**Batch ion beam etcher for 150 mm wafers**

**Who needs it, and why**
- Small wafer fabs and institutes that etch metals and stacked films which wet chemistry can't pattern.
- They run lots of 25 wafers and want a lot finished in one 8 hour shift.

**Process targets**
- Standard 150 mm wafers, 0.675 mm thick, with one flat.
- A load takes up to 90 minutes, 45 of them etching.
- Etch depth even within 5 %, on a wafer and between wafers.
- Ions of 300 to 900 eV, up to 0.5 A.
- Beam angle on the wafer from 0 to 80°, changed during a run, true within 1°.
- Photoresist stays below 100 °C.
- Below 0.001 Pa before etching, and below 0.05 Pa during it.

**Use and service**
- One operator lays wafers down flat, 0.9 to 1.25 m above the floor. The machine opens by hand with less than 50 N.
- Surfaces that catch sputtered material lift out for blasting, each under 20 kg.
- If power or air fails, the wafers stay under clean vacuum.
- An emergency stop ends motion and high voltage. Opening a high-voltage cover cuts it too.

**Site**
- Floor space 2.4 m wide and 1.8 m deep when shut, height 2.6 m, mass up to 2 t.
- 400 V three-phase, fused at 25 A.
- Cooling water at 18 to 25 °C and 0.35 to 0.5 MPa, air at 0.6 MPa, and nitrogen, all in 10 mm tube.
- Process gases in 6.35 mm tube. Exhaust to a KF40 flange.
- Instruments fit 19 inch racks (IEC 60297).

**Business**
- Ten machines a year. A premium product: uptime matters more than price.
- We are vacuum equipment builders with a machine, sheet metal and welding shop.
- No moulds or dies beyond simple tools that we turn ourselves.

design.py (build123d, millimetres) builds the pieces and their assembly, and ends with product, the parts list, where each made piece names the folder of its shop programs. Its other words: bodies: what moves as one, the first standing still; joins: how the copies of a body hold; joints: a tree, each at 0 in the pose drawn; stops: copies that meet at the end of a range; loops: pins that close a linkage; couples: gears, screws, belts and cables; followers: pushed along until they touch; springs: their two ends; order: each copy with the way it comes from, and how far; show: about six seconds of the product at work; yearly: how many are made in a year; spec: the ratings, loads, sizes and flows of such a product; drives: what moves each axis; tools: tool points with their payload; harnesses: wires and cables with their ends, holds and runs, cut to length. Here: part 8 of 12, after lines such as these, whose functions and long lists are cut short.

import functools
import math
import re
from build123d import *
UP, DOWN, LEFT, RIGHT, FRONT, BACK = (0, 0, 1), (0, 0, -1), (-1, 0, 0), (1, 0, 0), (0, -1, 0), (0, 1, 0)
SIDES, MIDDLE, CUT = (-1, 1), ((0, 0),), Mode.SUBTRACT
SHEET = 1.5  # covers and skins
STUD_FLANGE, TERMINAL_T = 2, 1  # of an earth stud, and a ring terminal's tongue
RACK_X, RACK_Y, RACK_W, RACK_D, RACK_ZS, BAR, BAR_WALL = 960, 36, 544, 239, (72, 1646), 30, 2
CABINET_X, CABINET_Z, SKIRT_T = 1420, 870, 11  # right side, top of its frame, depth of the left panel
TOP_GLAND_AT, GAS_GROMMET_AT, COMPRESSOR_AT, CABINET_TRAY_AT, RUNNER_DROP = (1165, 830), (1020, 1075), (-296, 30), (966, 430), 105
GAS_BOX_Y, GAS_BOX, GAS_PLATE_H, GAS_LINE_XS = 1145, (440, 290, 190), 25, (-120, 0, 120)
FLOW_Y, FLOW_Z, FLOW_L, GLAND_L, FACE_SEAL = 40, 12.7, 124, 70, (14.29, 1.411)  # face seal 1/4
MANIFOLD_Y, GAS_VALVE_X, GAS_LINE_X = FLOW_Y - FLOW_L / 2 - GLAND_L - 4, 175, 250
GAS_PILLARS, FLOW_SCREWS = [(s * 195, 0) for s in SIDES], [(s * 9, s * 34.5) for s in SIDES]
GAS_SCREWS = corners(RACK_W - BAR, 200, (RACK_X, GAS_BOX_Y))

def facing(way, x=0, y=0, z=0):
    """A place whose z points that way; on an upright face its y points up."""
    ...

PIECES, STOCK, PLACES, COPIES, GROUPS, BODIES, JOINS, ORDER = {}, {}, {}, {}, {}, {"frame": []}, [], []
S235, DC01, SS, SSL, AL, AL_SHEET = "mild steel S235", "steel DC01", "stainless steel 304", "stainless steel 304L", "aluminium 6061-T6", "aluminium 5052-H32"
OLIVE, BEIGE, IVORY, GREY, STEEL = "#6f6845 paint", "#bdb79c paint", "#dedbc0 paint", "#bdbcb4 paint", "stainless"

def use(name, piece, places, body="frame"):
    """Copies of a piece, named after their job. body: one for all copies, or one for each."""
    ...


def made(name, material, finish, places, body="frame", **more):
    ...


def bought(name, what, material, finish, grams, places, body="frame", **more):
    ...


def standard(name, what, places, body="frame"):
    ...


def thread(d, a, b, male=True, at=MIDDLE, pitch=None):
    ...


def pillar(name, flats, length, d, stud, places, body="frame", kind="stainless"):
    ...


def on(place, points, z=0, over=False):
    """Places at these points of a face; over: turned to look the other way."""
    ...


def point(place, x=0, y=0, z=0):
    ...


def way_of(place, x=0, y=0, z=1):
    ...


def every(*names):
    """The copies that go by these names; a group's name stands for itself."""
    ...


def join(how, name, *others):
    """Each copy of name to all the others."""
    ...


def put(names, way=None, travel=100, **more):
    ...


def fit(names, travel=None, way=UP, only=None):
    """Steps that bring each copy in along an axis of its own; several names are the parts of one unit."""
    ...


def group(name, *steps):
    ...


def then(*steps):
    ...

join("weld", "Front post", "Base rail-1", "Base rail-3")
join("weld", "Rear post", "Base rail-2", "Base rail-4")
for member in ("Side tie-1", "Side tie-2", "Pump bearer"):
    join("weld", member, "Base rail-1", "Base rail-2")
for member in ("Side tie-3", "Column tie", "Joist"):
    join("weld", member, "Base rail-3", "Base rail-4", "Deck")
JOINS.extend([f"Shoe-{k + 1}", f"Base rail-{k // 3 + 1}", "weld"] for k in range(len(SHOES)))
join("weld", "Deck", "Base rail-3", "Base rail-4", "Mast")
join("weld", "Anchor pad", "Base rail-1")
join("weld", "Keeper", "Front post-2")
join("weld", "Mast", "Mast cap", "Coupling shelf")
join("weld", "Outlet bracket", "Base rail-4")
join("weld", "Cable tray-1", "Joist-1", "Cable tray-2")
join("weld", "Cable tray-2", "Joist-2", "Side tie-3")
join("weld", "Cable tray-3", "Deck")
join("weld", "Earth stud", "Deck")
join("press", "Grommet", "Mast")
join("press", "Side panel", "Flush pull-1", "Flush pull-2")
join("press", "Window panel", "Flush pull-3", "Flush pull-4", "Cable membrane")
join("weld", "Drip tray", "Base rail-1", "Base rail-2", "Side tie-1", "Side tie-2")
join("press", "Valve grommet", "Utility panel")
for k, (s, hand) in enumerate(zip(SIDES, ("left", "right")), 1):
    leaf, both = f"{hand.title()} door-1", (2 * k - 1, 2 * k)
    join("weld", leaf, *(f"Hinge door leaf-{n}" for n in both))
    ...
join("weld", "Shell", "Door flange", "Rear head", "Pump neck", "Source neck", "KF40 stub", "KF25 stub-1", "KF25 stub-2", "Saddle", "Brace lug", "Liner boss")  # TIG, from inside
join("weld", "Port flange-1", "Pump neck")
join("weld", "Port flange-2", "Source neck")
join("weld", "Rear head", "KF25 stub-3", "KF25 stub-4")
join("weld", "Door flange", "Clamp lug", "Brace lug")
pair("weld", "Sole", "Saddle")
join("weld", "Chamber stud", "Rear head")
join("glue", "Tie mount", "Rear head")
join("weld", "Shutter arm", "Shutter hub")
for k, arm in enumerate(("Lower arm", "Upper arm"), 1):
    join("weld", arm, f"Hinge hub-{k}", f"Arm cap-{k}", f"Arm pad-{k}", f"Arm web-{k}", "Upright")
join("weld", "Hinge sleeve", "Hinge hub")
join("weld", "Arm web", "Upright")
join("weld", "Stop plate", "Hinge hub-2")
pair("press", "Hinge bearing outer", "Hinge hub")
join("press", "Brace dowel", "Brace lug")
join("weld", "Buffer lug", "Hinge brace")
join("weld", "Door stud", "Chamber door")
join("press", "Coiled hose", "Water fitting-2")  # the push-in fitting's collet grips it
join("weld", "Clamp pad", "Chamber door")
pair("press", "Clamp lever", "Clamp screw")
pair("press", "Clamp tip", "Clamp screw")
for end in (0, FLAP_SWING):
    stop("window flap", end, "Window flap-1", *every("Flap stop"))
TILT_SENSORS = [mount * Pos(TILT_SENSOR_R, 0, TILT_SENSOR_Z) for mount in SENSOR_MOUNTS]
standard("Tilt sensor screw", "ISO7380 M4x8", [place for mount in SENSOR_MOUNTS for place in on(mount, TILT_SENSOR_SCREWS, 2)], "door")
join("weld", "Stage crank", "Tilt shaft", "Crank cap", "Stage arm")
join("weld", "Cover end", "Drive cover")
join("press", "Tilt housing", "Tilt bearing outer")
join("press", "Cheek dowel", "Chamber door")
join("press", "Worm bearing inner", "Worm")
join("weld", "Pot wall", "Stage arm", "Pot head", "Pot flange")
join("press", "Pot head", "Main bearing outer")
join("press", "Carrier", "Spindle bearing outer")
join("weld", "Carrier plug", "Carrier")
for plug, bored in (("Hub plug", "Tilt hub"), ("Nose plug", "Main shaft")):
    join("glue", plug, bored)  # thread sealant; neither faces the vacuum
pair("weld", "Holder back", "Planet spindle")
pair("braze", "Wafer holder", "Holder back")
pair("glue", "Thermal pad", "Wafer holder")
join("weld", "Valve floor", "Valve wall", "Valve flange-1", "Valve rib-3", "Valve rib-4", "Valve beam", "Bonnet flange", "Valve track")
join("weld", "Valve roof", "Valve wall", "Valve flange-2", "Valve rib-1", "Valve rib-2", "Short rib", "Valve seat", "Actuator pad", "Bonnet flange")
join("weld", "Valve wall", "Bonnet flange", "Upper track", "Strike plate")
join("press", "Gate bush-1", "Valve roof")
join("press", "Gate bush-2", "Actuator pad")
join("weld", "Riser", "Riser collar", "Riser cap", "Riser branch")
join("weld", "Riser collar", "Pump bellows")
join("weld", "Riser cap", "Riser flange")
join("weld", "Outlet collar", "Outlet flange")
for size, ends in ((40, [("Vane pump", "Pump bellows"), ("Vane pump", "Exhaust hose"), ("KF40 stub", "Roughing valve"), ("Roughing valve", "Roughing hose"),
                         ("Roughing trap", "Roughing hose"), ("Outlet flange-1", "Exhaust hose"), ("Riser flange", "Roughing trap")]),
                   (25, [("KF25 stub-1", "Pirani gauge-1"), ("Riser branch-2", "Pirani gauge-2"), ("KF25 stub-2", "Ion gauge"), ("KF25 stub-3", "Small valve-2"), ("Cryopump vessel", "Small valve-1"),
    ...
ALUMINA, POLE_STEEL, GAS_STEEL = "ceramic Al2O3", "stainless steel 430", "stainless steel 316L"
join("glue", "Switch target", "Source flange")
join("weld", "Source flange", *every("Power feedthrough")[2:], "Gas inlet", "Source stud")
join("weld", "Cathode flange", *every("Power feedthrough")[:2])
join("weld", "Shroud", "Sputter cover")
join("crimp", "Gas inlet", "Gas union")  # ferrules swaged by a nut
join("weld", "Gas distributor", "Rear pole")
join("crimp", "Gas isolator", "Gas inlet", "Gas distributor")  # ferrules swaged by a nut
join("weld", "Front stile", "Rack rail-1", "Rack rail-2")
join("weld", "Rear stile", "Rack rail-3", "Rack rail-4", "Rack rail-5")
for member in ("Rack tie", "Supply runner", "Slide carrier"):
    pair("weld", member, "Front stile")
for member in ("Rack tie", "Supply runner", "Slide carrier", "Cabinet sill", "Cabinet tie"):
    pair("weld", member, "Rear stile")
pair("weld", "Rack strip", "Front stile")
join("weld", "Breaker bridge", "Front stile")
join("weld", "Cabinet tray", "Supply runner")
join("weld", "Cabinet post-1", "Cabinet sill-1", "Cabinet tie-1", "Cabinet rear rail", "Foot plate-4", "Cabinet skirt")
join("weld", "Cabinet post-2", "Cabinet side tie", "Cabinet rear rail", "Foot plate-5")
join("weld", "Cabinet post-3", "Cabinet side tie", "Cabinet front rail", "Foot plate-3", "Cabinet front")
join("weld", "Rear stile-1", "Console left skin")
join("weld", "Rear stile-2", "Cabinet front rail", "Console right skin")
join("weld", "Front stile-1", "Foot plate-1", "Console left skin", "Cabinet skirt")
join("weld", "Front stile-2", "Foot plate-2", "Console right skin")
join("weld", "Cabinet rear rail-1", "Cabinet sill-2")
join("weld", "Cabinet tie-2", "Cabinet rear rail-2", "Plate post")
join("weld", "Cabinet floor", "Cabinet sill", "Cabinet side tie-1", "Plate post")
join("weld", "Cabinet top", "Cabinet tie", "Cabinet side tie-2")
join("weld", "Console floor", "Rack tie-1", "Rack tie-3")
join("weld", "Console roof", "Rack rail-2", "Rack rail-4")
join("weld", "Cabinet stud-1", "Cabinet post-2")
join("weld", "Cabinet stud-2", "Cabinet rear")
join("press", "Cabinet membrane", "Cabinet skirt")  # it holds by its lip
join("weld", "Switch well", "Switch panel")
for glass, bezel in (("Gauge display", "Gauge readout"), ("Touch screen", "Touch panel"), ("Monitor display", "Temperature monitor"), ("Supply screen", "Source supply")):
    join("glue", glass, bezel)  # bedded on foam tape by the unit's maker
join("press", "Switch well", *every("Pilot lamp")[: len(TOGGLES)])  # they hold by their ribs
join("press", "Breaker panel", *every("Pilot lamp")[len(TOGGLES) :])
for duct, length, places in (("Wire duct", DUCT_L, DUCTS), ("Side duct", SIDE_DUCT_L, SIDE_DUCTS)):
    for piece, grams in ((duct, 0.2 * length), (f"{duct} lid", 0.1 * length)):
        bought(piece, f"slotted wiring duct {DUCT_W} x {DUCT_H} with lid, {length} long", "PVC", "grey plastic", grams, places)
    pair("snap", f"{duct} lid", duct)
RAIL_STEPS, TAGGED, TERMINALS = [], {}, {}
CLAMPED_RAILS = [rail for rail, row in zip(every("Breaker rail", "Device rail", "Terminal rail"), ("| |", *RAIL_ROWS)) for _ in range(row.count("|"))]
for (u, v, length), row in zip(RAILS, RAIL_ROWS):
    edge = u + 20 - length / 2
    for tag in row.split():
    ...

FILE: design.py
JOINS.extend([clamp, rail, "clamp"] for clamp, rail in zip(every("End clamp"), CLAMPED_RAILS))

GAS = Pos(RACK_X, GAS_BOX_Y, CABINET_Z + SHEET + GAS_PLATE_H)
made("Gas plate", SS, STEEL, GAS * Pos(0, 0, -GAS_PLATE_H))
made("Gas cover", AL_SHEET, GREY, GAS * facing(DOWN, 0, 0, GAS_BOX[2]))
bought("Flow controller", "thermal mass flow controller 100 sccm, face seal 1/4 ends, 24 V", "stainless steel 316L", STEEL, 900, on(GAS, [(x, FLOW_Y) for x in GAS_LINE_XS]),
       threads=thread(4, 0, 8, False, FLOW_SCREWS) + [{"male": True, "d": FACE_SEAL[0], "pitch": FACE_SEAL[1], "from": [0, s * 41, FLOW_Z], "to": [0, s * 57, FLOW_Z]} for s in SIDES])
FLOW_PORTS, MANIFOLD = [GAS * facing(way, x, FLOW_Y + way[1] * FLOW_L / 2, FLOW_Z) for way in (FRONT, BACK) for x in GAS_LINE_XS], GAS * Pos(0, MANIFOLD_Y, FLOW_Z)
bought("Face seal gland", "long weld gland for face seal 1/4, with retained gasket", GAS_STEEL, STEEL, 17, FLOW_PORTS)
bought("Face seal nut", "captive female nut for face seal 1/4", GAS_STEEL, STEEL, 27, FLOW_PORTS, threads=thread(FACE_SEAL[0], -12, 2, False, pitch=FACE_SEAL[1]))
made("Gas manifold", GAS_STEEL, STEEL, MANIFOLD)
bought("Gas valve", "shut-off valve with 6.35 weld stub and twin-ferrule outlet, normally closed, 24 V 4 W", GAS_STEEL, STEEL, 280, MANIFOLD * Pos(GAS_VALVE_X, 0))
made("Gas line", GAS_STEEL, STEEL, MANIFOLD)
join("weld", "Gas manifold", "Gas valve", *every("Face seal gland")[:3])
# With its two nuts undone the line draws off to the right, and leaves the way free for can and source
join("crimp", "Gas line", "Gas union", "Gas valve")  # ferrules swaged by a nut
standard("Flow controller screw", "ISO7380 M4x8", on(GAS, [(x + u, FLOW_Y + v) for x in GAS_LINE_XS for u, v in FLOW_SCREWS], -2, True))
use("Gas grommet", "Grommet", [Pos(*GAS_GROMMET_AT, CABINET_Z + SHEET + z) for z in (0, GAS_PLATE_H)])
join("press", "Gas grommet-1", "Cabinet top")  # both hold by their lips
join("press", "Gas grommet-2", "Gas plate")
pillar("Gas cover pillar", 10, GAS_BOX[2] - SHEET, 4, 6, on(GAS, GAS_PILLARS))
standard("Gas box screw", "ISO7380 M4x8", on(Pos(0, 0, CABINET_Z + SHEET), GAS_SCREWS, 2) + on(GAS, GAS_PILLARS, GAS_BOX[2]))

then(group("console frame", put(["Front stile-1", "Rear stile-1"]), put(["Rack tie-1", "Rack tie-2"], LEFT), put("Rack rail", RIGHT), put(["Front stile-2", "Rear stile-2"], RIGHT),
           put(["Rack tie-3", "Rack tie-4"], RIGHT), put("Rack strip", FRONT), put(["Supply runner", "Slide carrier", "Breaker bridge"], BACK, 300), put("Cabinet tray", DOWN), put("Console floor", LEFT, 600),
           put(["Cabinet sill", "Cabinet tie"], BACK), put("Cabinet front rail", RIGHT), put("Cabinet post-3", RIGHT), put("Cabinet side tie", BACK), put("Cabinet floor", BACK, 1100),
           put("Cabinet rear rail", BACK), put(["Cabinet post-1", "Cabinet post-2"], BACK), put("Plate post", RIGHT, 250), put("Foot plate", DOWN), put("Cabinet top", BACK),
           put("Console left skin", LEFT), put("Console right skin", RIGHT), put("Console roof", UP), put("Cabinet front", FRONT), put("Cabinet skirt", LEFT), put("Cabinet stud-1", LEFT)),
     group("switchgear", put("Mounting plate"), put(["Device rail", "Terminal rail"], RIGHT), fit("Rail screw", only=range(1, 7)), *RAIL_STEPS,
           put("Wire duct", RIGHT), put("Side duct", RIGHT), fit("Rail screw", only=range(7, 17)), fit("Board pillar", 20), put("Interlock board", RIGHT), fit("Board screw")),
     group("breakers", put("Breaker rail"), put(["Four pole breaker", "Three pole breaker"], LEFT, 450), put("End clamp-1", LEFT), put("End clamp-2", RIGHT)),
     group("gauge panel", put("Gauge panel"), put(["Gauge readout", "Gauge display"], FRONT, 200), fit("Instrument screw", only=range(1, 5))),
     group("screen panel", put("Screen panel"), put(["Touch panel", "Touch screen"], FRONT), fit("Instrument screw", only=range(5, 9)), put("Buzzer", FRONT), put("Buzzer nut", BACK)),
     group("monitor panel", put("Monitor panel"), put(["Temperature monitor", "Monitor display"], FRONT, 200), fit("Instrument screw", only=range(9, 13))),
     group("stop panel", put("Stop panel"), put("Stop guard", FRONT), put("Stop button", FRONT), put(["Key switch", "Switch key"], FRONT), put("Contact block", BACK)),
     group("switch panel", put("Switch panel"), put("Switch well", BACK), put("Toggle switch", BACK), put("Toggle nut", FRONT), fit("Pilot lamp", 30, only=range(1, 11))),
     group("breaker panel", put("Breaker panel"), fit("Pilot lamp", 30, only=range(11, 16))),
     group("drawer", put("Drawer"), put("Drawer front", FRONT), put("Drawer handle", FRONT), fit("Handle screw"), fit("Slide inner rail", 20, DOWN), fit("Drawer screw")),
     group("cabinet rear", put("Cabinet rear"), put("Cabinet stud-2", FRONT), put(["Cabinet fan", "Cabinet gland-1", "Compressor plug"], BACK, 120),
           put(["Gland nut-1", "Compressor plug nut"], FRONT), fit("Fan screw")),
     group("gas manifold", put(every("Face seal gland")[:3]), fit("Face seal nut", 90, only=(1, 2, 3)), put("Gas manifold", FRONT), put("Gas valve", RIGHT)),
     group("gas plate", put("Gas plate"), put(["Flow controller", "Gas cover pillar", "Gas grommet-2"], UP), fit("Flow controller screw"), put("@gas manifold", FRONT),
           fit("Face seal gland", 20, only=(4, 5, 6)), fit("Face seal nut", 90, only=(4, 5, 6))),
     group("open console", put("@console frame"), put("Rack castor", DOWN, 20), put("Rack foot nut", DOWN, 20), put("Rack foot", DOWN, 40), put("Cabinet membrane", LEFT),
           put(["Cabinet gland-2", "Gas grommet-1"], UP), put("Gland nut-2", DOWN, 15)),
     group("console", put("@open console"), put("@switchgear", RIGHT, 250), fit("Plate screw"), put("@breakers", FRONT, 150), fit("Breaker rail screw"),
           put(["Tower body", "Green lens", "Amber lens", "Red lens"], UP), put("Tower nut", DOWN, 80), fit("Slide outer rail", 20), fit("Slide screw"),
           put(["Source supply", "Supply screen"], FRONT, 480), put("Source plug", BACK, 900),
           *(put(f"@{name} panel", FRONT, 200) for name in ("gauge", "screen", "stop", "switch", "monitor", "breaker")),
           put(["Blank panel", "Drawer frame"], FRONT), fit("Rack screw"), fit("Thumb screw", 15), put("@drawer", FRONT, 300), put("@cabinet rear", BACK, 150), fit("Cabinet screw", only=range(13, 19))),
     put("@console", RIGHT, 600), fit("Cabinet earth nut", 30), put("Source earth nut", RIGHT), put("@terminal can", RIGHT), fit("Can screw"), put("Gas union", RIGHT),
     put("@gas plate", UP), fit("Gas box screw", only=range(1, 5)), put("Gas line", RIGHT))

def end(name, by, place, **more):
    """A wire's end on a copy; it leaves along the place's z, and its pins stand along x."""
    return {"on": every(name)[0], "by": by, "at": point(place), "out": way_of(place), "row": way_of(place, *RIGHT), **more}


def earth_end(name, stud, way):
    return end(name, "ring M6", stud * facing(way, 0, 0, STUD_FLANGE), row=way_of(stud))


def tie(name, place):
    return {"tie": every(name)[0], "at": point(place), "along": way_of(place)}
